**Hand-over after the customer visit: medicine drone**

The buyer is an integrator who fits out aircraft for one customer's site at a time. The first site is a hospital that wants urgent medicine flown in. They need a six-rotor delivery drone, 60 a year. They change equipment from site to site with hand tools, and want to trim the balance fore and aft afterwards without drilling.

**What it carries**
- One carton, 136 x 136 x 85 mm and 0.7 kg, with the hospital's temperature logger, 60 x 35 x 15 mm, beside it. The weather must not swing the carton's temperature during a flight.
- The load travels under the hospital's own padlock: 6 mm shackle that lifts 20 mm to open, body 50 x 22 x 54 mm. A nurse takes the load off the aircraft still locked, without tools.
- Control and video run over LTE through the customer's phone, 150 x 72 x 8 mm, which must charge in flight. Their forward-looking camera is 42 x 28 x 48 mm, with a 1/4-20 thread.

**Flying**
- 15 minutes of hover with the full load, from 22.2 V packs to suit the site's chargers.
- Full thrust at least 1.8 times the take-off weight, for gusts between buildings.
- Take-off mass 9 kg at most.
- Light rain. Roof pads, with some hard landings.
- The pilot must tell nose from tail at a distance.

**Room**
- In flight trim, within a circle of 1.6 m.
- For the van, it stands on its own gear within a circle of 1.2 m. One person packs it by hand, with the propellers on and nothing loose left over.
- Height 0.7 m at most, both ways.

# The design

**What a flight and a landing ask**

Aircraft of this class weigh about 7 kg. My pieces add up to about 7.9 kg with medicine, an estimate until the first one is weighed, so I calculate with 7.9. Hover then takes 7.9 x 9.81 / 6 = 12.9 N a rotor, and the thrust target takes 23 N. For a hard landing I put three times the weight on one skid: 232 N.

**Propellers sized by the 15 minutes**

Sixteen-inch propellers need 82.4 W each in ideal hover. At 61% through propeller, motor and controller, plus 24 W of electronics with the phone charging, the aircraft draws about 835 W. An 11 Ah pack at 22.2 V, used to 85%, holds 208 Wh: 14.9 minutes, just short. Thirteen-inch propellers would make a smaller aircraft, but ideal power rises to 101 W each and the time falls to about 12 minutes.

Each propeller sits directly on a bought 400 rpm/V outrunner. At 20 A the motor gives 0.48 N m, for an expected 28 N of thrust. Hover takes 0.48 x 12.9 / 28 = 0.22 N m, against 0.3 N m continuous. A gearbox would add weight and wear for nothing.

**Getting 1.4 m into 1.2 m**

The blades sweep a 1.40 m circle, so the arms must move. Arms that unplug leave loose pieces. Arms that fold up by 60 degrees on the same hinge put the motors' bases 746 mm high, over the limit. So they fold down, from hinges 165 mm from the centre. At 45 degrees the circle is still 1.26 m; at 90 degrees the blades would reach below ground. At 60 degrees the circle is 1.07 m and the lowest blade tip clears the ground by over 27 mm. Neighbouring propeller centres are 420 mm apart for 406 mm blades, so blades can't touch, however they stand.

Thrust must not hang on the lock. The hinge pin lies low, so 28 N at 339 mm, or 9.5 N m, presses the socket's back against the bracket's wall with about 320 N. The pin, in double shear, sees 13 MPa. The arm tube, 22 x 20 mm carbon, sees 28 x 299 / 331 = 25 MPa where it leaves its clamp. The lock screw holds the arm only against its weight: about 110 N in the hard landing. With the arm folded, the same screw goes into a thread in the bracket's cheek, behind the socket, so it holds the arm there and isn't loose.

**Two plates for a hub**

A moulded shell needs tooling that 60 a year won't repay. I use two routed phenolic plates, 3 and 2 mm thick and 44 mm apart, with the six milled brackets between them. The laminate also insulates the power board. Each arm's moment becomes a pair of forces of about 200 N in the plates. The upper plate is squeezed from six sides, so two posts hold its middle.

**A box that leaves before it opens**

The lid reaches 297 mm from its hinge, and the link computer hangs 158 mm above that hinge. To let the lid swing past it, the aircraft would have to stand about 105 mm taller, which uses up the whole 0.7 m. So the box slides out forwards between two side legs: two aluminium runners in nylon guides, held by a spring plunger. The guides stand on rubber mounts.

The tub and lid are 1 mm ASA with a 10 mm foam liner and an air gap. The padlock's body stays on the tub. The box stands 14 mm left of centre, seen from the front, which moves the balance by 1.7 x 14 / 7.9 = 3 mm.

**Legs for a hard roof**

Each leg is a 25 x 23 mm carbon tube, splayed 14 degrees. With 232 N on one skid it sees 21 N m and 48 MPa of bending stress at its socket. The skid tube, loaded evenly on both feet, sees 131 MPa beside its tee. The rubber feet leave 6 mm before the tee touches the ground.

**Equipment that slides**

Two 12 mm rails hang under the hub. The battery tray clamps to them, with the video encoder and link computer on a deck beneath. The clamps have 19 mm each way between the rail hangers, and the battery can shift under its straps.

The deck's screw holes fit only this encoder and computer. Other units would need drilling or a new deck, so the deck also has four strap slots along its front edge and four along its rear. A strap of the battery's kind, 20 x 350 mm, is looped through its own buckle round one edge, drawn over the unit and folded back on itself round the other. It doesn't cross the deck's other face, so the unit there stays as it is. Between deck and tray there are 44 mm. The computer's screw heads can tilt a long unit up by 2.4 mm, the battery's straps take 1.5 mm under the tray and the doubled strap 3 mm, which leaves 44 - 2.4 - 1.5 - 3 = 37 mm, so I allow 35. A unit 120 mm long and 35 mm high takes 120 + 2 x 35 = 190 mm of strap, which leaves 160 mm for the two edges. Four spare straps must go with each aircraft; they aren't in the model yet.

Camera and flight controller are carried on soft silicone dampers, at about 21 and 27 Hz. The rotors hover at about 70 Hz. The phone rides on the left leg, seen from the front. Red sleeves mark the front arms, green sleeves and red lamps the rear ones.

**Current and leads**

At full thrust the motors take 6 x 20 = 120 A through a 150 A plug, which is also the isolator. Each speed controller is rated at 40 A and lies in its own lobe of the hub. Three phase leads run through a bush at the fold and on inside the tube, so nothing is unplugged for packing. Separate 5 V supplies feed the flight controller and the phone with its computer, so a fault in the phone's supply doesn't stop the controller.

**Making sixty**

- Plates, tray and deck are routed, with no tooling.
- Brackets, sockets and clamps are milled 6061, because they hold threads and set angles.
- Motor mounts are printed ASA: one piece joins a tube clamp, a hollow pan and nut pockets that open sideways, with no tooling.
- Cover, hood, tub and lid are vacuum formed, which asks for draft and large corner radii.
- Tubes, motors, propellers, electronic units and standard fasteners are bought.

**Building and servicing**

The lower plate takes brackets, power board, controllers and the hanging equipment. Then come the upper plate, legs and cradle, and the gear serves as a stand. The arms follow, each pinned in as a finished unit, then flight controller, cover, battery and box. Propellers go on last. Four thumb screws free the cover. An arm comes off with its lock screw, clip, pin and plugs.

**Check against the brief**

- Carton and logger: they fit, 136 + 35 = 171 mm in a liner 216 mm long inside. Padlock: the lifted shackle clears the lid's hasp by 20 - 5 - 14 = 1 mm if its short leg sits 5 mm deep. The hospital must confirm that depth; a deeper leg needs a lower hasp. Box off, locked, without tools: met.
- Steady temperature: to be tested, once the hospital has named the allowed range and I have worked out the liner's heat leak.
- Hover of 15 minutes: missed narrowly, 14.9 calculated, with no reserve. The pack must grow to about 12 Ah, which at 0.12 kg more gives about 15.9; to be tested.
- Thrust 1.8 times weight: 168 / 77.5 = 2.2 calculated; to be confirmed on a thrust stand.
- Mass 9 kg: about 7.9 kg estimated; to be weighed.
- Flight circle 1.6 m: met, 1.40 m. Packed circle 1.2 m: met, 1.07 m with the blades at their worst. Height 0.7 m: met, 592 mm over the antenna.
- Packing by hand, nothing loose: met.
- 22.2 V, phone charging (5 V, 1.5 A) and camera thread: met.
- Control and video over LTE: the leads to the phone are drawn; the link itself is to be tested.
- Equipment changes: met, once the spare straps are added, for units up to 120 mm long and 35 mm high. Those with the same screw holes are screwed on, others are strapped through the deck's slots, without drilling. Larger ones need a new deck. Fore-and-aft trim without drilling: met, 19 mm each way. There is no sideways trim, and I estimate the balance 6 mm off the axis.
- Light rain: to be tested. The motors are open for cooling and rely on bearing shields and varnish; the mounts drain.
- Hard landings: to be tested. The whole 232 N on a single foot would put about 260 MPa into the skid tube. Its maker must state the bending strength before release; if that is too low, the tube needs a thicker wall.
- Nose from tail: marked; the distance is to be tested.
- 60 a year: no process here needs a costly mould.

Two more points stay open. The padlock guards the medicine, but anyone can pull the plunger and carry off the locked box. I have to ask the buyer whether the plunger needs a lock as well. And the loaded box sinks by an estimated 1.3 mm at the guide's front as it is drawn out. Its lowest fittings, the runners' screw heads, pass 2.15 mm above the front bar that ties the guides together, so at least 2.15 - 1.3 = 0.85 mm is left, to be checked on the first aircraft.

design.py (build123d, millimetres) builds the pieces and their assembly, and ends with product, the parts list, where each made piece names the folder of its shop programs. Part 1 of 4:

FILE: design.py
"""Six-rotor medical delivery drone. The nose points to -y; the skid caps stand on z = 0."""
import functools
import math

from build123d import *


# ---------------------------------------------------------------- screws
M3, M3_TAP, M3_CLEAR, M3_SEAT = 3, 2.5, 3.4, 6.35
TAPPING_D, TAPPING_PILOT, TAPPING_CLEAR = 2.9, 2.3, 3.2
LEAD_IN, EDGE_BREAK = 0.5, 0.3

# ---------------------------------------------------------------- hub
ARM_ANGLES = [240 - 60 * k for k in range(6)]  # rotors 1 to 6, clockwise from the nose
LOBE_ANGLES = [a + 30 for a in ARM_ANGLES]  # each lobe holds the speed controller of one arm
FRONT_ARMS, REAR_ARMS = (0, 5), (2, 3)
FLOOR_Z, LOWER_T, UPPER_T, PLATE_GAP = 422, 3, 2, 44  # plate thicknesses and gap
BELLY_Z, CEILING_Z = FLOOR_Z - LOWER_T, FLOOR_Z + PLATE_GAP
ROOF_Z = CEILING_Z + UPPER_T
LOWER_STAR, UPPER_STAR = (185.5, 34.5, 140.5), (181.5, 30.5, 136.5)  # lobe radius, half its width, radius between lobes
TONGUE_W, UPPER_TONGUE_R, PLATE_CORNER = 34, 159, 3
SPACER_R, SPACER_D, SPACER_THREAD = 175, 6.35, 8  # quarter-inch bar
SLEEVE_SPIGOT, SPIGOT_HOLE, SPIGOT_SEAT = (5, 5), 5.1, 2.5  # a spigot stands each bolt sleeve in the lower plate, and locates the leg socket under it
WELL_D, UPPER_WELL = 80, (44, 60)  # openings in the middle of the plates; the lower one bares the board's headers
LOBE_WINDOW = (52, 162, 34)  # from, to, width: fingers reach the power plug and the phase plug through it
ARM_WINDOW, ESC_WINDOW = (56, 102, 38), (108, 152, 18)  # from, to, width
ROOF_WINDOW, POST_BRIDGE = (106, 48, 36), 20
VENT_SLOT = (164, 6, 22)  # radius, width, length: cooling air for the speed controllers

# ---------------------------------------------------------------- cover and hood
COVER_WALL, COVER_CORNERS, COVER_NOOK = 1, (22, 22, 21, 18, 12, 8), 8  # a lobe's corner at each row: large, so that the sheet doesn't thin there
COVER_ROWS = [(420, 188, 37, 143), (474, 184.5, 33.5, 139.5), (486, 179, 32, 138.5), (494, 168, 30, 136.5), (500, 154, 28.5, 132), (506, 140, 27, 123)]  # height, then the star's three sizes
COVER_SINK = [0, 0.2, 0.7, 1, 1, 1]  # how much of the wall lies downward at each row
COVER_TOP = COVER_ROWS[-1][0]
ARCH_W, ARCH_TOP = 52, 484
COVER_OPENING = (124, 190, 20)
COVER_POST_R = {30: 110, 150: 110, 210: 120, 330: 120}  # by lobe; the front posts stand further out, so that cover and compass go on one way only
COVER_POST_L = COVER_TOP - COVER_WALL - ROOF_Z
HOOD_BASE, HOOD_CROWN, HOOD_H, HOOD_CORNER, HOOD_EDGE, HOOD_FLANGE, HOOD_WALL = (132, 198), (120, 186), 55, 24, 8, 7, 0.9
MAST_Y, MAST_H, MAST_D, MAST_FOOT_D, MAST_TOP_D, MAST_FOOT_T, MAST_DISC_T = -70, 20, 12, 30, 28, 4, 2
MAST_BORE, MAST_SCREW_R, MAST_SCREW_ANGLES = 9, 10.5, (90, 225, 315)  # the bore passes the antenna's plug; the uneven screws give the mast one heading
ANTENNA_PILOT, ANTENNA_PEG, PEG_PLAY = (8.8, 2), (0, -10.5, 3), 0.1  # the puck's boss, and the peg that points its compass forward
ANTENNA_D, ANTENNA_H = 50, 11

# ---------------------------------------------------------------- arm fold
FOLD_R, FOLD_UP, FOLD_RANGE, DIHEDRAL = 165, 7, 60, 5  # at 60 degrees the blades clear the ground and each other, however they stand
AXIS_UP, LUG_R, PIN_D, PIN_PLAY = 14.5, 5.5, 4, 0.04
HEAD_W, HEAD_L, HEAD_CHAMFER, SOCKET_L, CABLE_BORE, BUSH_BORE = 27, 10, 2.5, 40, 18, 16
CHEEK_T, CHEEK_PLAY, BRACKET_WALL, BRACKET_FLANGE, BRACKET_BACK, BRACKET_NOSE = 3, 0.3, 4, 5.6, 25, 8
BRACKET_W, BRACKET_TOP = HEAD_W + CHEEK_PLAY + 2 * CHEEK_T, PLATE_GAP - FOLD_UP
BRACKET_ROOT_R, BRACKET_POCKET_R, BRACKET_WINDOW, BRACKET_CHANNEL, LUG_GAP = 6, 3, 20, (14, 16), (12, 11)  # gap: its width, and its roof below the tube's axis
BRACKET_HOLES = [(x, y) for x in (-21.5, -13.5) for y in (-12, 12)]
BRACKET_DOWELS, DOWEL, DOWEL_OUT, DOWEL_HOLE = [(-17.5, y) for y in (-14, 14)], (2, 6), 2.5, 2.05  # they aim the arm
DOWEL_SEAT = 1.98  # reamed under size in the bracket: only the press keeps a dowel from dropping out
PARK_ALONG, PARK_PLAY, PARK_BOSS = 10, 0.1, 5  # a second thread, in the cheek, keeps the lock screw behind the folded socket
STOP_LEAN, LOWER_TONGUE_R = 90 + DIHEDRAL - FOLD_RANGE, FOLD_R - LUG_R  # the folded socket's heel lies flat on the bracket's wall and the plate's edge
PIN_HEAD, PIN_GRIP, PIN_TAIL, CLIP_GROOVE = (7, 1.5), BRACKET_W + 0.1, 2.5, (3.2, 0.65)  # groove for DIN 6799 size 3.2
LOCK_X, LOCK_THREAD, LOCK_PITCH, LOCK_HOLE, LOCK_SEAT = 2.5, 5, 0.8, 4, (6, 30.7)  # seat: a countersink and its height over the fold
LOCK_KNOB, LOCK_RELIEF, LOCK_NOSE, LOCK_NOSE_L, ARM_LOCK_L = (12, 3.5), 1.3, 3.9, 4, 8.5  # the last: from knob to nose
LOCK_RING, LOCK_GAP = (4, 1.5), 1.15  # an O-ring, squeezed by 23% under each knob, keeps the screw from shaking loose

# ---------------------------------------------------------------- tube clamps
CLAMP_WALL, CLAMP_PLAY, CLAMP_FILLET, KEEL_W, KEEL_H, RIB_W, RIB_H = 2, 0.1, 6, 9, 9, 7, 4.5
PINCH_OUT, PINCH_END, KEY_IN, KEY_HOLE = 5.5, 7, 10, 3.1
SLIT_W, SAW_D, SAW_OUT, SAW_IN = 1.2, 40, 6, 6

# ---------------------------------------------------------------- arms and motor mounts
ARM_D, ARM_L, TUBE_WALL = 22, 290, 1
SLEEVE_D, SLEEVE_BORE, SLEEVE_FROM, SLEEVE_L = 24, 22.2, 70, 165
MOUNT_BORE, MOUNT_DEPTH, MOUNT_D, MOUNT_SLEEVE_L, MOUNT_NECK = 22.225, 44, 28, 46, (58, 22)  # the bore is drilled 7/8 inch
MOUNT_S = HEAD_L + ARM_L - MOUNT_DEPTH
MOUNT_SEAT, MOUNT_SEAT_FROM, MOTOR_X, MOTOR_PLATE_T = 7, 52, 83, 2
PAN_ROWS = [(42, 12, 17), (50, 19, 20), (58, 24.5, 20.5), (70, 26, 20), (83, 26, 19), (100, 24, 16), (114, 20, 12.5), (124, 13, 8), (130, 7, 4)]  # along, half width, depth
PAN_ROOM_FROM, PAN_WALL, PAN_BOSS = (MOUNT_SEAT_FROM, 17.5, 18), 2, 10
PAN_SCREWS, PAN_GRIP, NUT_POCKET = [(58, -18), (58, 18), (114, -10), (114, 10)], 5, 5.8  # through bolts, with lock nuts in pockets that open to the side and keep them from turning
PRINTED_KEEL_L, PRINTED_PINCH_OUT, PRINTED_KEEL_H, MOUNT_SLIT_L, MOUNT_RIB = 16, 7, 11, 28, 17.5
LAMP_HOLE_X, DRAIN_X, DRAIN_D = 49, 55, 3  # a tail lamp's lead leaves through the neck; the pan drains at its lowest point, beyond the lamp
PLATE_EAR_R, PLATE_TIP, PLATE_CENTRE_D, LEAD_SLOT = 5.5, (123, 7), 10, (14, 6)
TAIL_LAMP = (24, 53, 12, 21)  # from, to, width, reach below the arm's axis

# ---------------------------------------------------------------- bought motor, z from the top of its plate
MOTOR_D, MOTOR_PCD = 54, 25
BASE_D, BASE_T, BASE_STEP_D, STEM_TOP, CLIP_ROOM = 42, 4.5, 17, 22, (19, 2)
BASE_SLOT = (16.5, 6, 46)  # radius, width, degrees
STATOR_D, STATOR_HUB, STATOR_BORE, STACK_Z, STACK_H, COIL_OVER, SLOTS, TOOTH_W = 46.4, 22, 15, 12, 8, 3.5, 12, 4.5
RING_Z, RING_TOP, RING_BORE, MAGNET_BORE, MAGNETS = 6.5, 25, 51.6, 47.2, 14
BELL_SPIGOT_Z, BELL_RIM_Z, BELL_CONE, HUB_D, HUB_TOP = 22.5, 28, (20, 38), 18, 48
BELL_ROOM = (48.6, 27, 36)  # bore, its top, top of the hollow cone
BELL_VENT = (12.5, 22, 3.5, 2.5)  # inner and outer radius, spoke, corner
SHAFT_D, SHAFT_PLAY, COLLAR_D, SHAFT_END = 5, 0.05, 7, 0.5
PILOT_D, PROP_BORE, PROP_HOLES, PROP_HUB = 3.95, 4, 12, (44, 17, 6)
CAP_D, CAP_T, SHAFT_TOP = 20, 1.9, HUB_TOP + PROP_HUB[2] + 2
BLADE_ROOT, BLADE_TIP = 16, 203  # 16 inches across
BLADE_ROWS = [(13, 4.4, 0, 0), (20, 4.8, 10, 1), (37, 4.4, 19, 6), (42, 4, 18, 7), (39, 3.6, 15, 6), (36, 3.2, 12, 5), (32, 2.8, 10, 4),
              (28, 2.5, 9, 3), (25, 2.2, 8, 2), (21, 1.9, 7, 1), (17, 1.5, 6.5, 0.5), (10, 1.1, 6, 0)]  # at even steps: chord, thickness, twist, set-back
BLADE_ANGLES = [25, -20, 0, 15, 65, -35]

# ---------------------------------------------------------------- landing gear
TRACK, SPLAY, LEG_D, LEG_L, SKID_D, SKID_L = 448, 14, 25, 395, 16, 440
CAP_OUT, CAP_END, CAP_CROWN, CAP_L, CAP_FLOOR, CAP_BORE = 32, 21, 6, 26, 3, 15.6  # rubber feet: the skid has 6 of stroke before its tee touches the ground
SKID_Z = CAP_OUT / 2
LEG_REACH = (BELLY_Z - SKID_Z) / math.cos(math.radians(SPLAY))
LEG_TOP_X = TRACK / 2 - LEG_REACH * math.sin(math.radians(SPLAY))
TEE_R, TEE_L, TEE_FLOOR, TEE_SHOULDER, TEE_TOP = 10, 44, 12, 11, 42
SKID_PINCH, SKID_PINCH_THREAD = [(12, y) for y in (-13, 13)], 7
LEG_SHOULDER = LEG_REACH - TEE_FLOOR - LEG_L
LEG_FLANGE, LEG_FLANGE_T, LEG_SOCKET_L, LEG_THROUGH = (31, 54, 6), 10, 42, 21
LEG_BOLTS = [(x, y) for x in (-9, 9) for y in (-22, 22)]
BAR_Y, BAR_L, BAR_W, BAR_H, BAR_T, BAR_HEEL = 149, 420, 15.9, 12.7, 1.6, 9.5
BAR_CLAMP_W, BAR_LUG, BAR_SCREWS = 12, (33, -7, 4), (19, 28)
BAR_Z = SKID_Z + BAR_LUG[2]

# ---------------------------------------------------------------- phone on the left leg
PHONE, PHONE_X, PHONE_Z, PHONE_CORNER = (8, 72, 150), 28, 52, 9
HOLDER_Z, HOLDER_WALL, HOLDER_PLAY, HOLDER_H, HOLDER_SLEEVE, HOLDER_LIP = 48, 2.4, 0.3, 92, (30, 25.3, 56), 4
HOLDER_SCREWS, HOLDER_SPINE, HOLDER_BARB, HOLDER_WINDOW = (8, 48), (14, 6.5), 0.8, (21, 70)
PHONE_STRAP_Z, PHONE_STRAP_W = 120, 12
TIE_HEIGHTS, TIE_W = (265, 335), 4

# ---------------------------------------------------------------- equipment under the hub
RAIL_X, RAIL_Z, RAIL_D, RAIL_L = 77.5, 360, 12, 200
FITTING_T, FITTING_R, FITTING_FEET, FITTING_FOOT_W, FITTING_THREAD = 6, 8.5, 9, 26, 8
PINCH_LUG = (16, 5)  # reach, half width
HANGER_Y, HANGER_WINDOW = 85, ((17, 5.5), (39, 8.5))  # the window's two ends: height and radius
TRAY_CLAMP_Y, TRAY_CLAMP_DROP = 60, 18
TRAY, TRAY_T, TRAY_TAB, TRAY_WAIST = (186, 164), 2, (30, 62, -137), (40, 46)  # tab for the plug: its left edge at root and tip, and the tip; waist: half width, half length
TRAY_Z = RAIL_Z - TRAY_CLAMP_DROP
TRAY_WINDOW = (44, 80)
BATTERY, GRIP_T, STRAP_Y, STRAP_W, STRAP_T = (68, 175, 55), 1, 62, 20, 1.5
DECK, DECK_T, DECK_POST, DECK_SLOTS = (150, 136), 2, (68.5, 51), (32, 124)  # strap slots: their pitch along a row, and the distance between the two rows
DECK_Z = TRAY_Z - TRAY_T - PLATE_GAP
ENCODER, ENCODER_AT, ENCODER_HOLES = (70, 76, 28), (28, 22), [(-26, -12), (26, -12), (-26, 24), (26, 24)]
COMPUTER, COMPUTER_AT, COMPUTER_HOLES = (86, 58, 20), (18, -32), [(-30, -20), (30, -20), (-30, 8), (30, 8)]
DECK_WINDOWS = [(-42, 4, 46, 92), (28, 28, 38, 52), (18, -40, 46, 32)]  # centre and size
# Four hollow silicone balls of 0.4 N/mm carry the flight controller at 27 Hz and the camera at 21 Hz; the rotors hover at 70 Hz.
DAMPER, DAMPER_NECK, DAMPER_HEAD, DAMPER_WALL, RUBBER_MOUNT = (12, 10), 6, (9, 1.5), 1, (12, 12)
CAMERA, CAMERA_X, CAMERA_Y, CAMERA_TOP, LENS_Z, LENS = (42, 28, 48), -10, -156, 389, 356, (20, 8)
CAMERA_DAMPERS = [(x, CAMERA_Y + y) for x in (-26, 26) for y in (-9, 9)]
HAT_T, HAT_R, HAT_W, HAT_WEB, HAT_SPAN, TRIPOD_D, TRIPOD_CLEAR = 1.52, 2, 30, 32, 64, 6.35, 6.7  # 1/4-20 tripod thread
LAMP, LAMP_AT = (22, 22, 9), (47, -102)
RISERS, RISER_D, RISER_BORE = [(-64, 0), (64, 0)], 13, 10  # leads rise through grommets in the upper plate, wide enough for their plugs
SWITCH_AT, SWITCH_HOLE = (-23, 150), 7.2
PLUG_AT, PLUG = (68, -124), (24, 20, 11)
LEAD_D, LEAD_DROP, LEAD_CLIP, LEAD_CLIP_Y = 6, 11, (14, 16), -42  # the battery leads run under the lower plate
LAMP_LEAD_D, LAMP_CLIP, LAMP_CLIPS = 1.6, (10, 10), [(-5.5, 56), (5.5, 56)]  # a clamp under the lower plate takes the fold's pull off each tail lamp's plug

# ---------------------------------------------------------------- electrics in the hub
BOARD_APOTHEM, BOARD_T, BOARD_UP, BOARD_HOLE_R, BOARD_HOLE, BOARD_CORNER, BOARD_SPACER_FLATS = 50, 1.6, 5, 49, 3.2, 4, 5.5
BOARD_Z = FLOOR_Z + BOARD_UP
XT60_R, XT60_W, XT60_H, XT60_PITCH, XT60_PLUG_L, XT60_HOLE, LEAD_HOLE = 42.5, 15.5, 8.2, 7.2, 16, 2.7, 4.6
BATTERY_PADS = [(-9, -8), (9, -8)]
XH_PITCH, XH_END, XH_DEPTH, XH_H, XH_MATED, XH_WALL = 2.5, 2.45, (-2.35, 3.4), 7, 9.8, 0.8  # JST XH; the depth is from the row of pins
HEADERS = {"encoder": (-21, 24, 0, 2), "camera": (-10.5, 24, 0, 2), "lamp 1": (0, 24, 0, 2), "lamp 2": (10.5, 24, 0, 2),
           "controller": (22, 24, 0, 3), "computer": (19, -26, 270, 4)}  # under the board: middle of the row, its angle, and poles; each rail has its own number of poles
ESC_FROM, ESC = 100, (60, 26, 11)
PHASE_AT, PHASE_PLUG, PHASE_SOCKET_H, PHASE_PITCH = 50, (12, 5.3, 12), 5, 3.5  # MR30, upright on the speed controller
CONTROLLER, CONTROLLER_PLATE, CONTROLLER_WINDOW, CONTROLLER_T = (50, 82, 16), (74, 98), (30, 58), 2
CONTROLLER_DAMPERS = [(x, y) for x in (-30, 30) for y in (-42, 42)]
CONTROLLER_Z = ROOF_Z + DAMPER[1] + CONTROLLER_T
RECEIVER, RECEIVER_AT = (26, 40, 12), (-88, 0)
STUB = (5, 7, 4)  # a keyed plug in its socket: length, width, height
CONTROLLER_PORTS = {"esc 0": (0, -1, 0), "esc 1": (-1, 0, -26), "esc 2": (-1, 0, 26), "esc 3": (0, 1, 0), "esc 4": (1, 0, 26), "esc 5": (1, 0, -26),
                    "supply": (1, 0, 8), "lamp": (1, 0, -8), "receiver": (-1, 0, 8), "computer": (-1, 0, -8), "switch": (0, 1, -14), "antenna": (0, -1, -14)}
ENCODER_PORTS = {"camera": (-1, 0, -20), "supply": (-1, 0, 10), "computer": (1, 0, -24)}
COMPUTER_PORTS = {"encoder": (1, 0, -10), "supply": (1, 0, 14), "phone": (-1, 0, -14), "controller": (-1, 0, 24)}

# ---------------------------------------------------------------- box and cradle
BOX_X, BOX_WALL, BOX_DRAFT = -14, 1, 3
TIE_BAR_W, TIE_BAR_T, TIE_BAR_EYE = 10, 1.9, 12  # two bars join the guides into one frame above the rubber
GUIDE_Z = BAR_Z + BAR_T + RUBBER_MOUNT[1] + TIE_BAR_T
GUIDE_IN, GUIDE_W, GUIDE_WAIST, GUIDE_H, GUIDE_L, GUIDE_SCREW, GUIDE_END, GUIDE_RAMP = 128, 17, 10, 10, 312, 12, 14, 12
MOUTH_L, LANDING_L, MOUTH_DROP, MOUTH_RISE, BLOCK_H = 20, 12, 2.5, 8.5, 6.5  # a funnel with a landing before it; its horn and a second block stop a runner that comes too high
PLUNGER_THREAD, PLUNGER_PITCH, PLUNGER_PIN, PLUNGER_ROD, PLUNGER_STROKE, PLUNGER_BITE, PLUNGER_HEAD, PLUNGER_KNOB = 6, 1, 4, 2.5, 5, 4, (8, 5), (14, 8)
GROOVE_W, GROOVE_DEPTH, RUNNER_T, RUNNER_FROM, RUNNER_W, RUNNER_L = 2.4, 6.5, 1.52, 101, 33, 290
RUNNER_X, RUNNER_HOLES, BOX_LOCK_Y, RUNNER_NOTCH, RUNNER_SLOT = 107, (-115, 0, 115), -60, (5, 5), (114.5, 98, 18)
RUNNER_TAPER = (4.5, 18)  # the tail finds the guide, and pushes the plunger back
RUNNER_Z = GUIDE_Z + (GUIDE_H - GROOVE_W) / 2
TUB_Z, TUB_FLOOR, TUB_CORNER, TUB_EDGE, TUB_RIM = RUNNER_Z + RUNNER_T, (250, 300), 28, 13, (276, 326, 25)
LID_Z, LID_SKIRT, LID_CORNER, SHOULDER_Z, SHOULDER_EDGE = 121, (291, 341), 30, 143, 3
CROWN_FOOT, CROWN_TOP, CROWN_CORNER, CROWN_EDGE, LID_TOP = (266, 316), (222, 272), 20, 8, 178
GASKET, GASKET_W, GASKET_T, GASKET_FITTED = (273, 323, 23), 4, 6, 4.2  # squeezed by 30% between lid and rim
TUB_TOP = SHOULDER_Z - BOX_WALL - GASKET_FITTED
FOAM_T, LINER, LINER_CORNER = 10, (176, 236), 4  # a foam box with an air gap round it
LINER_Z, PLUG_Z = TUB_Z + BOX_WALL + FOAM_T, LID_TOP - BOX_WALL - FOAM_T
LINER_ROOM, LINER_H = [s - 2 * FOAM_T for s in LINER], PLUG_Z - LINER_Z + 1  # the lid's plug presses 1 into the walls
MEDICINE, MEDICINE_Y, LOGGER, LOGGER_Y = (136, 136, 85), 14, (60, 35, 15), -81  # fingers pass before and behind the carton
LOGGER_POCKET = (96, 34)  # it grips the logger's sides, and leaves a finger's room at each end
PAD_L, PAD_PITCH, PAD_H = 90, 80, round(PLUG_Z - LINER_Z - MEDICINE[2] + 2)  # two ribs under the lid's plug press 2 on the carton
HANDLE_W, HANDLE_END, HANDLE_RISE, HANDLE_GRIP, HANDLE_SCREW = 25, 146, 12, (50, 20), (6, 157)  # grip: half its length, and its bend; screws: y and z
HINGE_Y, HINGE_AXIS, LID_RANGE = (-95, 95), (151.5, 116), 100
LATCH_Y, LATCH_AXIS, LATCH_RANGE = (-50, 95), (141.5, 108), 70
KNUCKLE_R, KNUCKLE_W, KNUCKLE_PLAY, KNUCKLE_TAIL, KNUCKLE_PIN, KNUCKLE_TIGHT, STOP_ANGLE = 4.5, 20, 0.7, 11, 3, 2.97, 260
KNUCKLE_FREE, KNUCKLE_PIN_L, PIN_KNURL, PIN_SUNK = 3.2, 32, (3.05, 5), 1  # each pin is sunk in a blind hole, so that it can't be driven out of a locked box
KNUCKLE_DEPTH = KNUCKLE_PIN_L + PIN_SUNK + LEAD_IN
LATCH_PLAY, LATCH_RAMP, LATCH_TOOTH = 2.5, (9.5, 1.8), 0.5
KEEPER_T, KEEPER_BEAD, KEEPER_BACK, KEEPER_CREST, KEEPER_FRONT = 1.2, 0.6, 6, (2.2, 3), 4.5  # from the latch's pin
LID_GIVE = 0.15  # degrees: the gasket gives 0.8 more at the latches while their teeth pass the beads
WAVE_WASHER, LATCH_SHIFT = (3.2, 9, 0.65), 0.3  # a wave spring, drawn flat at its fitted height, presses each latch against one ear with 9 N
FOOT_W, FOOT_T, FOOT_H, FOOT_SCREWS, FOOT_SCREW_Z, LEAF_SCREWS, LEAF_SCREW_Z, LEAF_H, PILOT_L = 36, 9.5, 22, 9, -13, 5.5, 10, 19, 8
STAY_W, STAY_END, STAY_SCREW_Z = 8, 56, 61  # a stay runs down from each foot, and takes the gasket's push to the tub's floor
WASHER, SEAL, SEAL_FITTED = (3.2, 7, 0.5), (3, 7, 1.5), 1.2  # a rubber washer under each screw through the box, squeezed by 20%
HASP_X, HASP_Y, HASP_HOLE, HASP_REACH, HASP_TOP, HASP_SHELF, HASP_FLOOR = 157, -110, 7, 168, 128, (114.5, 119.5), (172, 4)
PADLOCK, SHACKLE_D, SHACKLE_SPAN, SHACKLE_IN, SHACKLE_BOW, PADLOCK_TOP = (50, 22, 54), 6, 26, (5, 23), 142, 114

sin, cos, tan = (lambda a, f=f: f(math.radians(a)) for f in (math.sin, math.cos, math.tan))
X, Y, Z = Vector(1, 0, 0), Vector(0, 1, 0), Vector(0, 0, 1)
FROM_BASE = (Align.CENTER, Align.CENTER, Align.MIN)
FLIP = Rot(180, 0, 0)


# ================================================================ features that many pieces share
def facing(at, way):
    """A place whose z axis points along way."""
    return Plane(Vector(at), z_dir=Vector(way)).location


def spot(place, x=0, y=0, z=0):
    return (place * Pos(x, y, z)).position


def heading(place, way):
    return spot(place, *way) - place.position


def turned(point, angle):
    return (point[0] * cos(angle) - point[1] * sin(angle), point[0] * sin(angle) + point[1] * cos(angle))


def ray(centre, angle, r):
    return (centre[0] + r * cos(angle), centre[1] + r * sin(angle))


def hole(at, along, d, depth):
    with Locations(facing(at, along)):
        Cylinder(d / 2, depth, align=FROM_BASE, mode=Mode.SUBTRACT)


def tapped(at, along, depth):
    """A blind M3 thread, its core drilled three pitches deeper."""
    hole(at, along, M3, depth)
    hole(at, along, M3_TAP, depth + 1.5)


def lead_in(at, along, d, size=LEAD_IN):
    with Locations(facing(at, along)):
        Cone(d / 2 + size, d / 2, size, align=FROM_BASE, mode=Mode.SUBTRACT)


def spin(profile, mode=Mode.ADD):
    """Revolves (radius, height) points about z."""
    with BuildSketch(Plane.XZ) as half:
        with BuildLine():
            Polyline(profile, close=True)
        make_face()
    revolve(half.sketch, Axis.Z, mode=mode)


def plan(w, l, r, z=0, at=(0, 0)):
    with BuildSketch(Plane.XY.offset(z)) as sketch:
        with Locations(at):
            RectangleRounded(w, l, r)
    return sketch.sketch


def outline(points, plane=Plane.XY):
    with BuildSketch(plane) as sketch:
        with BuildLine():
            Polyline(points, close=True)
        make_face()
    return sketch.sketch


def belt(circles):
    """The outline that a taut band takes round circles (x, y, r), given anticlockwise."""
    normals = []
    for (x0, y0, r0), (x1, y1, r1) in zip(circles, circles[1:] + circles[:1]):
        normals.append(math.atan2(y1 - y0, x1 - x0) - math.acos((r0 - r1) / math.hypot(x1 - x0, y1 - y0)))
    on = lambda c, a: (c[0] + c[2] * math.cos(a), c[1] + c[2] * math.sin(a))
    with BuildSketch() as sketch:
        with BuildLine():
            for k, c in enumerate(circles):
                a, b = normals[k - 1], normals[k]
                Line(on(c, b), on(circles[(k + 1) % len(circles)], b))
                if c[2]:
                    ThreePointArc(on(c, a), on(c, a + (b - a) % math.tau / 2), on(c, b))
        make_face()
    return sketch.sketch


def near(sketch, points):
    return [v for v in sketch.vertices() if any(math.hypot(v.X - x, v.Y - y) < 0.01 for x, y in points)]


def level(part, z):
    return part.edges().filter_by(lambda e: abs(e.bounding_box().min.Z - z) < 0.01 and abs(e.bounding_box().max.Z - z) < 0.01)


def star(lobe, half, recess, corner=COVER_CORNERS[0] - 2, nook=COVER_NOOK, z=0):
    """The outline of six lobes with an arm's recess between each two."""
    root, run = (recess - half * sin(30)) / cos(30), nook * tan(30)
    side = [(root - run * sin(30), half + run * cos(30)), ray((root + run, half + nook), 240, nook), (root + run, half),
            (lobe - corner, half), ray((lobe - corner, half - corner), 45, corner), (lobe, half - corner)]
    points = [(*turned(p, a), z) for a in range(30, 390, 60) for p in [(x, -y) for x, y in side] + side[::-1]]
    edges = []
    for k in range(0, len(points), 3):
        edges += [Edge.make_three_point_arc(*points[k:k + 3]), Edge.make_line(points[k + 2], points[(k + 3) % len(points)])]
    return Wire(edges)


def clamp_outline(tube, plane):
    """A clamp seen along its tube: a keel below for the pinch screw, a rib above for the key screw."""
    r = tube / 2 + CLAMP_WALL
    with BuildSketch(plane) as sketch:
        add(belt([(0, 0, r), (RIB_W / 2, tube / 2 + RIB_H, 0), (-RIB_W / 2, tube / 2 + RIB_H, 0)]))
        Rectangle(KEEL_W, tube / 2 + KEEL_H, align=(Align.CENTER, Align.MAX))
        fillet(near(sketch, [(s * KEEL_W / 2, -math.sqrt(r * r - KEEL_W ** 2 / 4)) for s in (-1, 1)]), CLAMP_FILLET)
    return sketch.sketch


def clamp_cuts(tube, mouth, depth):
    """Bore, sawn slit, pinch screw and key screw of a clamp. mouth: a plane whose z runs into the bore and whose -y is the keel."""
    at = lambda x, y, z: mouth.from_local_coords((x, y, z))
    hole(mouth.origin, mouth.z_dir, tube + CLAMP_PLAY, depth)
    lead_in(mouth.origin, mouth.z_dir, tube + CLAMP_PLAY)
    with BuildSketch(Plane(at(0, -tube / 2 - KEEL_H - SAW_OUT, 0), x_dir=mouth.z_dir, z_dir=mouth.x_dir)) as saw:
        SlotCenterToCenter(2 * SAW_IN, SAW_D)
    extrude(saw.sketch, SLIT_W / 2, both=True, mode=Mode.SUBTRACT)
    pinch = at(0, -tube / 2 - PINCH_OUT, PINCH_END)
    hole(pinch, mouth.x_dir, M3_CLEAR, tube)
    hole(pinch + mouth.x_dir * KEEL_W / 2, mouth.x_dir, M3_SEAT, tube)
    hole(pinch, -mouth.x_dir, M3, tube)
    hole(at(0, 0, depth - KEY_IN), mouth.y_dir, M3, tube)


def pinch_place(tube, mouth):
    return facing(mouth.from_local_coords((KEEL_W / 2, -tube / 2 - PINCH_OUT, PINCH_END)), mouth.x_dir)


def key_place(tube, mouth, depth):
    return facing(mouth.from_local_coords((0, tube / 2 + RIB_H, depth - KEY_IN)), mouth.y_dir)


SOCKET_MOUTH = Plane((SOCKET_L, 0, 0), x_dir=-Y, z_dir=-X)
LEG_MOUTH = Plane((0, 0, -LEG_SOCKET_L), x_dir=X, z_dir=Z)
TEE_MOUTH = Plane((0, 0, TEE_TOP), x_dir=-X, z_dir=-Z)
SOCKET_DEPTH, LEG_DEPTH, TEE_DEPTH = SOCKET_L - HEAD_L, LEG_SOCKET_L - LEG_SHOULDER, TEE_TOP - TEE_FLOOR
PIVOT_IN_SOCKET = Pos(0, 0, -AXIS_UP) * Rot(0, DIHEDRAL, 0)  # the bracket's frame, seen from the socket
BELLY_IN_LEG = Rot(0, SPLAY, 0)  # the lower plate's underside, seen from the leg socket


# ================================================================ hub
BRACKET_SCREWS = [turned((FOLD_R + x, y), a) for a in ARM_ANGLES for x, y in BRACKET_HOLES]
DOWELS = [turned((FOLD_R + x, y), a) for a in ARM_ANGLES for x, y in BRACKET_DOWELS]
COVER_POSTS = [turned((r, 0), a) for a, r in COVER_POST_R.items()]
MAST_SCREWS = [turned((MAST_SCREW_R, 0), a) for a in MAST_SCREW_ANGLES]
SPACERS = [turned((SPACER_R, 0), a) for a in LOBE_ANGLES]
LEG_SCREWS = [turned((LEG_TOP_X + x, y), a) for a in (0, 180) for x, y in LEG_BOLTS]
HANGERS = [(x, y) for x in (-RAIL_X, RAIL_X) for y in (-HANGER_Y, HANGER_Y)]
HANGER_SCREWS = [(x + s * FITTING_FEET, y) for x, y in HANGERS for s in (-1, 1)]
BOARD_SCREWS = [turned((BOARD_HOLE_R, 0), a) for a in ARM_ANGLES]
BOARD_POSTS, BOARD_NUTS = BOARD_SCREWS[1::3], [BOARD_SCREWS[k] for k in FRONT_ARMS + REAR_ARMS]
TRAY_CLAMPS = [(x, y) for x in (-RAIL_X, RAIL_X) for y in (-TRAY_CLAMP_Y, TRAY_CLAMP_Y)]
DECK_POSTS = [(x * DECK_POST[0], y * DECK_POST[1]) for x in (-1, 1) for y in (-1, 1)]
TRAY_SCREWS = [(x + s * FITTING_FEET, y) for x, y in TRAY_CLAMPS for s in (-1, 1)]
ENCODER_SCREWS = [(ENCODER_AT[0] + x, ENCODER_AT[1] + y) for x, y in ENCODER_HOLES]
COMPUTER_SCREWS = [(COMPUTER_AT[0] + x, COMPUTER_AT[1] + y) for x, y in COMPUTER_HOLES]


def hub_outline(sizes, tongue):
    with BuildSketch() as sketch:
        add(Face(star(*sizes)))
        with PolarLocations(tongue / 2, 6):
            RectangleRounded(tongue, TONGUE_W, PLATE_CORNER)
        fillet(near(sketch, [turned((sizes[2], s * TONGUE_W / 2), a) for a in ARM_ANGLES for s in (-1, 1)]), PLATE_CORNER)
    return sketch.sketch


def make_lower_plate():
    with BuildPart() as plate:
        with BuildSketch():
            add(hub_outline(LOWER_STAR, LOWER_TONGUE_R))
            Circle(WELL_D / 2, mode=Mode.SUBTRACT)
            for (start, end, width), angle in ((ARM_WINDOW, 0), (ESC_WINDOW, 30)):
                with PolarLocations((start + end) / 2, 6, angle):
                    RectangleRounded(end - start, width, 8, mode=Mode.SUBTRACT)
            with PolarLocations(VENT_SLOT[0], 6, 30):
                SlotOverall(VENT_SLOT[2], VENT_SLOT[1], 90, mode=Mode.SUBTRACT)
            for points, d in ((BRACKET_SCREWS + SPACERS + HANGER_SCREWS + BOARD_SCREWS, M3_CLEAR), (DOWELS, DOWEL_HOLE), (LEG_SCREWS, SPIGOT_HOLE),
                              (CAMERA_DAMPERS, DAMPER_NECK), ([SWITCH_AT], SWITCH_HOLE)):
                with Locations(points):
                    Circle(d / 2, mode=Mode.SUBTRACT)
        extrude(amount=LOWER_T)
    return plate.part


def make_upper_plate():
    with BuildPart() as plate:
        with BuildSketch():
            add(hub_outline(UPPER_STAR, UPPER_TONGUE_R))
            RectangleRounded(*UPPER_WELL, 10, mode=Mode.SUBTRACT)
            for angle in LOBE_ANGLES:
                start, end, width = LOBE_WINDOW
                posted = COVER_POST_R.get(angle % 360)  # a bridge under each cover post
                for a, b in ((start, posted - POST_BRIDGE / 2), (posted + POST_BRIDGE / 2, end)) if posted else ((start, end),):
                    with Locations(Rot(0, 0, angle) * Pos((a + b) / 2, 0)):
                        RectangleRounded(b - a, width, 8, mode=Mode.SUBTRACT)
            for k in FRONT_ARMS + REAR_ARMS:
                with Locations(Rot(0, 0, ARM_ANGLES[k]) * Pos(ROOF_WINDOW[0], 0)):
                    RectangleRounded(*ROOF_WINDOW[1:], 10, mode=Mode.SUBTRACT)
            for points, d in ((BRACKET_SCREWS + SPACERS + LEG_SCREWS + COVER_POSTS + BOARD_POSTS, M3_CLEAR), (CONTROLLER_DAMPERS, DAMPER_NECK), (RISERS, RISER_D)):
                with Locations(points):
                    Circle(d / 2, mode=Mode.SUBTRACT)
        extrude(amount=UPPER_T)
    return plate.part


def post(length):
    r = SPACER_D / 2
    with BuildPart() as piece:
        spin([(0, 0), (r - EDGE_BREAK, 0), (r, EDGE_BREAK), (r, length - EDGE_BREAK), (r - EDGE_BREAK, length), (0, length)])
        tapped((0, 0, 0), Z, SPACER_THREAD)
        tapped((0, 0, length), -Z, SPACER_THREAD)
    return piece.part


def make_spacer():
    return post(PLATE_GAP)


def make_cover_post():
    return post(COVER_POST_L)


def make_board_post():
    """Thrust squeezes the upper plate from six sides; two posts hold its middle against buckling."""
    return post(PLATE_GAP - BOARD_UP - BOARD_T)


def make_riser_grommet():
    with BuildPart() as grommet:
        spin([(RISER_BORE / 2, -UPPER_T), (RISER_D / 2, -UPPER_T), (RISER_D / 2, 0), (RISER_D / 2 + 1, 0), (RISER_D / 2 + 1, 1), (RISER_BORE / 2, 1)])
    return grommet.part


def make_bolt_sleeve():
    r, bore, (spigot, long), c = SPACER_D / 2, M3_CLEAR / 2, SLEEVE_SPIGOT, EDGE_BREAK
    with BuildPart() as sleeve:
        spin([(bore, -long), (spigot / 2 - c, -long), (spigot / 2, c - long), (spigot / 2, 0), (r, 0), (r, PLATE_GAP - c), (r - c, PLATE_GAP), (bore, PLATE_GAP)])
    return sleeve.part


def cover_body(wall=0, below=0):
    """The cover as a solid; with a wall, the room inside it, which runs on below the rim."""
    rows = []
    for k, ((z, *sizes), down) in enumerate(zip(COVER_ROWS, COVER_SINK)):
        low, high = COVER_ROWS[max(k - 1, 0)], COVER_ROWS[min(k + 1, len(COVER_ROWS) - 1)]
        slopes = [(a - b) / (high[0] - low[0]) for a, b in zip(low[1:], high[1:])]
        rows.append((z - wall * down, *(size - wall * (math.hypot(1, slope) - down * slope) for size, slope in zip(sizes, slopes))))
    rows[0] = tuple(a + (a - b) * below / (rows[1][0] - rows[0][0]) for a, b in zip(*rows[:2]))
    sections = [star(*sizes, corner - wall, COVER_NOOK + wall, z) for (z, *sizes), corner in zip(rows, COVER_CORNERS)]
    with BuildPart() as body:
        add(Solid.make_loft(sections[:2], ruled=True))
        add(Solid.make_loft(sections[1:]))
    return body.part


def make_cover():
    with BuildPart() as cover:
        add(cover_body())
        add(cover_body(COVER_WALL, 2), mode=Mode.SUBTRACT)
        for angle in ARM_ANGLES:
            with BuildSketch(Plane(turned((COVER_ROWS[-1][3], 0), angle) + (ARCH_TOP - 50,), x_dir=turned((0, 1), angle), z_dir=turned((1, 0), angle))):
                SlotOverall(100, ARCH_W, 90)
            extrude(amount=30, mode=Mode.SUBTRACT)
        extrude(plan(*COVER_OPENING, COVER_TOP), -5, mode=Mode.SUBTRACT)
        for x, y in COVER_POSTS:
            hole((x, y, COVER_TOP), -Z, M3_CLEAR, 5)
    return cover.part


def hood_body(wall=0, below=0):
    grow = lambda z: [b + (c - b) * z / HOOD_H - 2 * wall for b, c in zip(HOOD_BASE, HOOD_CROWN)]
    with BuildPart() as body:
        loft([plan(*grow(z), HOOD_CORNER - wall, z) for z in (-below, HOOD_H - wall)], ruled=True)
        fillet(level(body, HOOD_H - wall), HOOD_EDGE - wall)
    return body.part


def make_hood():
    with BuildPart() as hood:
        add(hood_body())
        extrude(plan(*(b + 2 * HOOD_FLANGE for b in HOOD_BASE), HOOD_CORNER + HOOD_FLANGE), HOOD_WALL)
        add(hood_body(HOOD_WALL, 1), mode=Mode.SUBTRACT)
        hole((0, MAST_Y, HOOD_H), -Z, MAST_BORE, 5)
        for x, y in MAST_SCREWS:
            hole((x, MAST_Y + y, HOOD_H), -Z, TAPPING_CLEAR, 5)
    return hood.part


def make_antenna_mast():
    r, t, (x, y, peg) = MAST_D / 2, MAST_DISC_T, ANTENNA_PEG
    with BuildPart() as mast:
        spin([(0, 0), (MAST_FOOT_D / 2, 0), (MAST_FOOT_D / 2, MAST_FOOT_T), (r, MAST_FOOT_T), (r, MAST_H - t), (MAST_TOP_D / 2, MAST_H - t), (MAST_TOP_D / 2, MAST_H), (0, MAST_H)])
        hole((0, 0, 0), Z, MAST_BORE, MAST_H)
        hole((x, y, MAST_H), -Z, peg + PEG_PLAY, t)
        for at in MAST_SCREWS:
            hole((*at, 0), Z, M3, MAST_FOOT_T)
    return mast.part


# ================================================================ arm
PARK_AT = turned((-LUG_R - LOCK_THREAD / 2 - PARK_PLAY, PARK_ALONG), -FOLD_RANGE)  # x and z in the bracket


def make_root_bracket():
    """Origin on the fold's axis. Thrust presses the socket against the wall. The lock screw stands in the roof for flight, and in the cheek when the arm is folded."""
    under, wall, waist = BRACKET_TOP - BRACKET_FLANGE, -LUG_R - BRACKET_WALL, ray(ray(PARK_AT, 45, PARK_BOSS), 135, 2 * PARK_BOSS)
    with BuildPart() as bracket:
        with BuildSketch(Plane.XZ) as side:
            Polygon((-BRACKET_BACK, -FOLD_UP), (0, -FOLD_UP), PARK_AT, ray(PARK_AT, 45, PARK_BOSS), waist, (BRACKET_NOSE, under), (BRACKET_NOSE, BRACKET_TOP), (-BRACKET_BACK, BRACKET_TOP),
                    (-BRACKET_BACK, under), (wall, under), (wall, BRACKET_FLANGE - FOLD_UP), (-BRACKET_BACK, BRACKET_FLANGE - FOLD_UP), align=None)
            fillet(near(side, [(wall, under), (wall, BRACKET_FLANGE - FOLD_UP), waist]), BRACKET_ROOT_R)
            add(belt([(0, 0, FOLD_UP), (*PARK_AT, PARK_BOSS)]))
        extrude(amount=BRACKET_W / 2, both=True)
        with BuildSketch(Plane.YZ.offset(-LUG_R)):
            with Locations((0, under - PLATE_GAP / 2)):
                RectangleRounded(HEAD_W + CHEEK_PLAY, PLATE_GAP, BRACKET_POCKET_R)
        extrude(amount=PLATE_GAP, mode=Mode.SUBTRACT)
        with BuildSketch(Plane.YZ):
            with Locations((0, AXIS_UP)):
                Circle(BRACKET_WINDOW / 2)
        extrude(amount=-BRACKET_BACK, mode=Mode.SUBTRACT)
        with Locations((-BRACKET_BACK, 0, -FOLD_UP)):
            Box(*BRACKET_CHANNEL, PLATE_GAP, align=(Align.MIN, Align.CENTER, Align.MIN), mode=Mode.SUBTRACT)
        hole((0, -BRACKET_W / 2, 0), Y, PIN_D, BRACKET_W)
        hole((LOCK_X, 0, BRACKET_TOP), -Z, LOCK_THREAD, BRACKET_FLANGE)
        hole((PARK_AT[0], BRACKET_W / 2, PARK_AT[1]), -Y, LOCK_THREAD, CHEEK_T)
        for x, y in BRACKET_HOLES:
            hole((x, y, BRACKET_TOP), -Z, M3, PLATE_GAP)
        for x, y in BRACKET_DOWELS:
            hole((x, y, -FOLD_UP), Z, DOWEL_SEAT, BRACKET_FLANGE + 1)
    return bracket.part


def make_arm_socket():
    """Origin on the tube's axis, above the fold's."""
    top, bottom = ARM_D / 2 + RIB_H, -AXIS_UP - (LUG_R + HEAD_L * sin(STOP_LEAN)) / cos(STOP_LEAN)
    back = (-LUG_R + (top + AXIS_UP) * sin(DIHEDRAL)) / cos(DIHEDRAL)
    with BuildPart() as socket:
        extrude(Plane.XZ * belt([(0, -AXIS_UP, LUG_R), (HEAD_L, bottom, 0), (HEAD_L, top, 0), (back, top, 0)]), HEAD_W / 2, both=True)
        chamfer(socket.edges().filter_by(Axis.X).group_by(Axis.Z)[-1], HEAD_CHAMFER)
        extrude(clamp_outline(ARM_D, SOCKET_MOUTH), SOCKET_DEPTH)
        clamp_cuts(ARM_D, SOCKET_MOUTH, SOCKET_DEPTH)
        hole((HEAD_L, 0, 0), -X, CABLE_BORE, 2 * HEAD_L)
        with BuildSketch(Plane.XY.offset(-LUG_GAP[1])):
            with Locations((-LUG_R, 0)):
                SlotCenterToCenter(HEAD_L + LUG_R, LUG_GAP[0])
        extrude(amount=bottom, mode=Mode.SUBTRACT)
        hole((0, -HEAD_W / 2, -AXIS_UP), Y, PIN_D, HEAD_W)
        hole(spot(PIVOT_IN_SOCKET, LOCK_X, 0, AXIS_UP), heading(PIVOT_IN_SOCKET, Z), LOCK_HOLE, ARM_D)
        lead_in(spot(PIVOT_IN_SOCKET, LOCK_X, 0, LOCK_SEAT[1]), heading(PIVOT_IN_SOCKET, -Z), LOCK_HOLE, (LOCK_SEAT[0] - LOCK_HOLE) / 2)
    return socket.part


def make_fold_pin():
    r, (head, high), (groove, wide), grip = (PIN_D - PIN_PLAY) / 2, PIN_HEAD, CLIP_GROOVE, PIN_GRIP
    end = -grip - PIN_TAIL
    with BuildPart() as pin:
        spin([(0, high), (head / 2 - EDGE_BREAK, high), (head / 2, high - EDGE_BREAK), (head / 2, 0), (r, 0), (r, -grip), (groove / 2, -grip), (groove / 2, -grip - wide),
              (r, -grip - wide), (r, end + LEAD_IN), (r - LEAD_IN, end), (0, end)])
    return pin.part


def make_lock_screw():
    """A knurled M5 screw whose plain nose pins an arm; the cone behind the nose seats and takes up the play."""
    (knob, high), nose, r, long, tip = LOCK_KNOB, LOCK_NOSE / 2, LOCK_THREAD / 2, ARM_LOCK_L, -ARM_LOCK_L - LOCK_NOSE_L
    with BuildPart() as screw:
        spin([(0, high), (knob / 2 - LEAD_IN, high), (knob / 2, high - LEAD_IN), (knob / 2, 0), (nose, 0), (nose, -LOCK_RELIEF), (r, -LOCK_RELIEF),
              (r, r - nose - long), (nose, -long), (nose, tip + LEAD_IN), (nose - LEAD_IN, tip), (0, tip)])
    return screw.part


def make_lock_ring():
    with BuildPart() as ring:
        Torus(sum(LOCK_RING) / 2, LOCK_RING[1] / 2)
    return ring.part


def make_fold_bush():
    with BuildPart() as bush:
        spin([(BUSH_BORE / 2, 0), (BRACKET_WINDOW / 2, 0), (BRACKET_WINDOW / 2, BRACKET_WALL - 0.5), (BUSH_BORE / 2, BRACKET_WALL - 0.5)])
    return bush.part


def tube(d, length, key_holes=()):
    """Roll-wrapped carbon tube along z, bought cut to length and drilled."""
    with BuildPart() as piece:
        Cylinder(d / 2, length, align=FROM_BASE)
        Cylinder(d / 2 - TUBE_WALL, length, align=FROM_BASE, mode=Mode.SUBTRACT)
        for z in key_holes:
            hole((0, 0, z), Y, KEY_HOLE, d)
    return piece.part


def make_arm_tube():
    return tube(ARM_D, ARM_L, (KEY_IN, ARM_L - KEY_IN))


def make_arm_sleeve():
    """Tells nose from tail at a distance."""
    with BuildPart() as sleeve:
        Cylinder(SLEEVE_D / 2, SLEEVE_L, align=FROM_BASE)
        Cylinder(SLEEVE_BORE / 2, SLEEVE_L, align=FROM_BASE, mode=Mode.SUBTRACT)
    return sleeve.part


def pan_section(x, half, depth, over=0):
    with BuildSketch(Plane.YZ.offset(x)) as sketch:
        with Locations((0, MOUNT_SEAT + over)):
            Ellipse(half, depth + over)
            Rectangle(4 * half, 2 * (depth + over), align=(Align.CENTER, Align.MIN), mode=Mode.SUBTRACT)
    return sketch.sketch


def make_motor_mount():
    """Origin on the tube's axis at the mouth: a clamp that runs out into a pan under the motor plate."""
    r, neck_x, neck_r, keel = MOUNT_D / 2, MOUNT_NECK[0], MOUNT_NECK[1] / 2, ARM_D / 2 + PRINTED_KEEL_H
    with BuildPart() as room:
        loft([pan_section(*row, 1) for row in [PAN_ROOM_FROM] + [(x, half - PAN_WALL, depth - PAN_WALL) for x, half, depth in PAN_ROWS[2:-2]]])
        with BuildSketch(Plane.XY.offset(MOUNT_SEAT + 1)):
            for x, y in PAN_SCREWS:
                with Locations((x, y + math.copysign(PAN_BOSS, y))):
                    SlotCenterToCenter(2 * PAN_BOSS, PAN_BOSS, 90)
        extrude(amount=-MOUNT_D, mode=Mode.SUBTRACT)
    with BuildPart() as mount:
        revolve(outline([(0, 0), (0, r), (MOUNT_SLEEVE_L, r), (neck_x, neck_r), (neck_x, 0)]), Axis.X)
        loft([pan_section(*row) for row in PAN_ROWS])
        extrude(outline([(0, 0), (0, -keel), (PRINTED_KEEL_L, -keel), (PRINTED_KEEL_L + keel - r, 1 - r), (PRINTED_KEEL_L + keel - r, 0)], Plane.XZ), KEEL_W / 2, both=True)
        extrude(outline([(0, 0), (0, MOUNT_RIB), (MOUNT_DEPTH - 4, MOUNT_RIB), (MOUNT_DEPTH + 2, r - 2), (MOUNT_DEPTH + 2, 0)], Plane.XZ), RIB_W / 2, both=True)
        with Locations((MOUNT_SEAT_FROM, 0, MOUNT_SEAT)):
            Box(MOUNT_D, 2 * MOUNT_D, MOUNT_D, align=(Align.MIN, Align.CENTER, Align.MIN), mode=Mode.SUBTRACT)
        revolve(outline([(0, 0), (0, MOUNT_BORE / 2 + LEAD_IN), (LEAD_IN, MOUNT_BORE / 2), (MOUNT_DEPTH, MOUNT_BORE / 2), (MOUNT_DEPTH + 4, CABLE_BORE / 2 - 1.5),
                         (neck_x + 2, CABLE_BORE / 2 - 2), (neck_x + 2, 0)]), Axis.X, mode=Mode.SUBTRACT)
        add(room.part, mode=Mode.SUBTRACT)
        Box(MOUNT_SLIT_L, SLIT_W, 2 * keel, align=(Align.MIN, Align.CENTER, Align.MAX), mode=Mode.SUBTRACT)
        hole((PINCH_END, -KEEL_W, -MOUNT_BORE / 2 - PRINTED_PINCH_OUT), Y, M3_CLEAR, 2 * KEEL_W)
        hole((MOUNT_DEPTH - KEY_IN, 0, 0), Z, TAPPING_PILOT, MOUNT_D)
        for x in (LAMP_HOLE_X, DRAIN_X):
            hole((x, 0, 0), -Z, DRAIN_D, MOUNT_D)
        for x, y in PAN_SCREWS:
            hole((x, y, MOUNT_SEAT), -Z, M3_CLEAR, PAN_GRIP)
        with BuildSketch(Plane.XY.offset(MOUNT_SEAT - PAN_GRIP)):
            with Locations(PAN_SCREWS):
                RegularPolygon(NUT_POCKET / 2, 6, major_radius=False, rotation=30)
            with Locations([(x, y + math.copysign(PAN_BOSS / 2, y)) for x, y in PAN_SCREWS]):
                Rectangle(NUT_POCKET, PAN_BOSS)
        extrude(amount=-MOUNT_D, mode=Mode.SUBTRACT)
    return mount.part


MOTOR_SCREWS = [turned((MOTOR_PCD / 2, 0), 45 + 90 * k) for k in range(4)]

def make_motor_plate():
    """Origin under the motor's axis."""
    (rear, rear_y), (front, front_y) = ((x - MOTOR_X, y) for x, y in PAN_SCREWS[1::2])
    half = max(row[1] for row in PAN_ROWS)
    with BuildPart() as plate:
        with BuildSketch():
            add(belt([(rear, -rear_y, PLATE_EAR_R), (0, 0, half), (front, -front_y, PLATE_EAR_R + 3), (PLATE_TIP[0] - MOTOR_X, 0, PLATE_TIP[1]),
                      (front, front_y, PLATE_EAR_R + 3), (0, 0, half), (rear, rear_y, PLATE_EAR_R)]))
            Circle(PLATE_CENTRE_D / 2, mode=Mode.SUBTRACT)
            with PolarLocations(BASE_SLOT[0], 4):
                SlotOverall(*LEAD_SLOT, 90, mode=Mode.SUBTRACT)
            with Locations(MOTOR_SCREWS + [(x - MOTOR_X, y) for x, y in PAN_SCREWS]):
                Circle(M3_CLEAR / 2, mode=Mode.SUBTRACT)
        extrude(amount=MOTOR_PLATE_T)
    return plate.part


def make_lead_grommet():
    """Origin on the motor plate's underside; its neck lines the slot in the motor's base."""
    (long, wide), neck = LEAD_SLOT, MOTOR_PLATE_T + BASE_T
    with BuildPart() as grommet:
        for more, amount, mode in ((0, MOTOR_PLATE_T, Mode.ADD), (2, -1, Mode.ADD), (-1.2, neck, Mode.ADD), (-2.4, neck, Mode.SUBTRACT)):
            with BuildSketch():
                SlotOverall(long + more, wide + more, 90)
            extrude(amount=amount, both=mode == Mode.SUBTRACT, mode=mode)
    return grommet.part


def make_tail_lamp():
    start, end, width, reach = TAIL_LAMP
    with BuildPart() as lamp:
        extrude(plan(end - start, width, 4, -reach, ((start + end) / 2, 0)), reach - MOUNT_BORE / 2 - 2.2)
        fillet(level(lamp, -reach), 3)
        hole((0, 0, 0), X, MOUNT_D, MOTOR_X)
    return lamp.part


# ================================================================ motor and propeller
def make_motor_base():
    bore, stem, (room, deep) = (SHAFT_D + SHAFT_PLAY) / 2, STATOR_BORE / 2, CLIP_ROOM
    with BuildPart() as base:
        spin([(room / 2, 0), (BASE_D / 2 - LEAD_IN, 0), (BASE_D / 2, LEAD_IN), (BASE_D / 2, BASE_T), (BASE_STEP_D / 2, BASE_T), (BASE_STEP_D / 2, STACK_Z), (stem, STACK_Z),
              (stem, STEM_TOP), (bore, STEM_TOP), (bore, deep), (room / 2, deep)])
        radius, width, sweep_angle = BASE_SLOT
        with BuildSketch():
            for k in range(4):
                SlotArc(Edge.make_circle(radius, start_angle=90 * k - sweep_angle / 2, end_angle=90 * k + sweep_angle / 2), width)
        extrude(amount=BASE_T, mode=Mode.SUBTRACT)
        for x, y in MOTOR_SCREWS:
            hole((x, y, 0), Z, M3, BASE_T)
    return base.part


def make_motor_stator():
    """Twelve wound teeth on a stack of 0.2 mm laminations."""
    r = STATOR_D / 2
    with BuildPart() as stator:
        with BuildSketch(Plane.XY.offset(STACK_Z)):
            Circle(r)
            Circle(r - 1.5, mode=Mode.SUBTRACT)
            with PolarLocations(r - 1, SLOTS, 180 / SLOTS):
                Rectangle(4, 2, mode=Mode.SUBTRACT)
            Circle(STATOR_HUB / 2)
            with PolarLocations(r - 7, SLOTS):
                Rectangle(12, TOOTH_W)
            Circle(STATOR_BORE / 2, mode=Mode.SUBTRACT)
        extrude(amount=STACK_H)
        with BuildSketch(Plane.XY.offset(STACK_Z - COIL_OVER)):
            with PolarLocations(0, SLOTS):
                Polygon((12, -2.8), (r - 2.2, -5), (r - 2.2, 5), (12, 2.8), align=None)
        extrude(amount=STACK_H + 2 * COIL_OVER)
    return stator.part


def make_magnet_ring():
    with BuildPart() as ring:
        spin([(RING_BORE / 2, RING_Z), (MOTOR_D / 2, RING_Z), (MOTOR_D / 2, RING_TOP), (RING_BORE / 2, RING_TOP)])
        with BuildSketch(Plane.XY.offset(STACK_Z - 0.5)):
            Circle(RING_BORE / 2 + 0.5)
            Circle(MAGNET_BORE / 2, mode=Mode.SUBTRACT)
            with PolarLocations(RING_BORE / 2, MAGNETS):
                Rectangle(8, 2, mode=Mode.SUBTRACT)
        extrude(amount=STACK_H + 1)
    return ring.part


def bell_vents():
    inner, outer, spoke, corner = BELL_VENT
    with BuildSketch() as sketch:
        Circle(outer)
        Circle(inner, mode=Mode.SUBTRACT)
        with PolarLocations(0, 3):
            Rectangle(MOTOR_D, spoke, mode=Mode.SUBTRACT)
        fillet(sketch.vertices(), corner)
    return sketch.sketch


def make_motor_bell():
    """With its shaft, which ends in the propeller's pilot."""
    (room, room_z, roof), clip_z = BELL_ROOM, CLIP_ROOM[1] - SHAFT_PLAY
    r, hub, shaft, collar, pilot = MOTOR_D / 2, HUB_D / 2, SHAFT_D / 2, COLLAR_D / 2, PILOT_D / 2
    with BuildPart() as bell:
        spin([(room / 2, BELL_SPIGOT_Z), (RING_BORE / 2, BELL_SPIGOT_Z), (RING_BORE / 2, RING_TOP), (r, RING_TOP), (r, BELL_RIM_Z), (BELL_CONE[0] / 2, BELL_CONE[1]),
              (hub, BELL_CONE[1] + 1), (hub, HUB_TOP), (0, HUB_TOP), (0, roof), (hub, roof), (room / 2, room_z)])
        spin([(0, SHAFT_END), (collar, SHAFT_END), (collar, clip_z), (shaft, clip_z), (shaft, STEM_TOP), (collar, STEM_TOP), (collar, roof), (pilot, roof),
              (pilot, SHAFT_TOP - EDGE_BREAK), (pilot - EDGE_BREAK, SHAFT_TOP), (0, SHAFT_TOP)])
        extrude(bell_vents(), HUB_TOP, mode=Mode.SUBTRACT)
        for x in (-PROP_HOLES / 2, PROP_HOLES / 2):
            hole((x, 0, HUB_TOP), -Z, M3, HUB_TOP - roof)
    return bell.part


def propeller(hand):
    length, width, high = PROP_HUB
    sections = []
    for k, (chord, thick, twist, back) in enumerate(BLADE_ROWS):
        radius = BLADE_ROOT + (BLADE_TIP - BLADE_ROOT) * k / (len(BLADE_ROWS) - 1)
        on = lambda u, v: (radius, hand * turned((u * chord - back, v * thick), twist)[0], high / 2 + turned((u * chord - back, v * thick), twist)[1])
        upper = Edge.make_spline([on(-0.5, 0), on(-0.15, 0.45), on(0.25, 0.6), on(0.5, 0)], parameters=[0, 1, 2, 3])
        lower = Edge.make_spline([on(0.5, 0), on(0.25, -0.4), on(-0.15, -0.25), on(-0.5, 0)], parameters=[0, 1, 2, 3])
        sections.append(Wire([upper, lower]))
    blade = Solid.make_loft(sections)
    with BuildPart() as prop:
        add([blade, blade.rotate(Axis.Z, 180)])
        extrude(plan(length, width, 6), high)
        hole((0, 0, 0), Z, PROP_BORE, high)
        for x in (-PROP_HOLES / 2, PROP_HOLES / 2):
            hole((x, 0, 0), Z, TAPPING_CLEAR, high)
    return prop.part


def make_propeller_ccw():
    return propeller(1)


def make_propeller_cw():
    return propeller(-1)


def make_propeller_cap():
    with BuildPart() as cap:
        with BuildSketch():
            Circle(CAP_D / 2)
            Circle(PROP_BORE / 2 + 0.1, mode=Mode.SUBTRACT)
            with GridLocations(PROP_HOLES, 0, 2, 1):
                Circle(M3_CLEAR / 2, mode=Mode.SUBTRACT)
        extrude(amount=CAP_T)
    return cap.part


# ================================================================ landing gear
def make_leg_socket():
    """Origin where the leg's axis meets the lower plate; z along the leg."""
    with BuildPart() as socket:
        extrude(plan(*LEG_FLANGE, -LEG_FLANGE_T), 2 * LEG_FLANGE_T)
        split(bisect_by=Plane(BELLY_IN_LEG), keep=Keep.BOTTOM)
        extrude(clamp_outline(LEG_D, LEG_MOUTH), LEG_SOCKET_L - LEG_FLANGE_T)
        clamp_cuts(LEG_D, LEG_MOUTH, LEG_DEPTH)
        hole(LEG_MOUTH.origin, Z, LEG_THROUGH, 2 * LEG_SOCKET_L)
        for x, y in LEG_BOLTS:
            hole(spot(BELLY_IN_LEG, x, y), heading(BELLY_IN_LEG, -Z), M3, 1.5 * LEG_FLANGE_T)
            hole(spot(BELLY_IN_LEG, x, y), heading(BELLY_IN_LEG, -Z), SPIGOT_HOLE, SPIGOT_SEAT)
    return socket.part
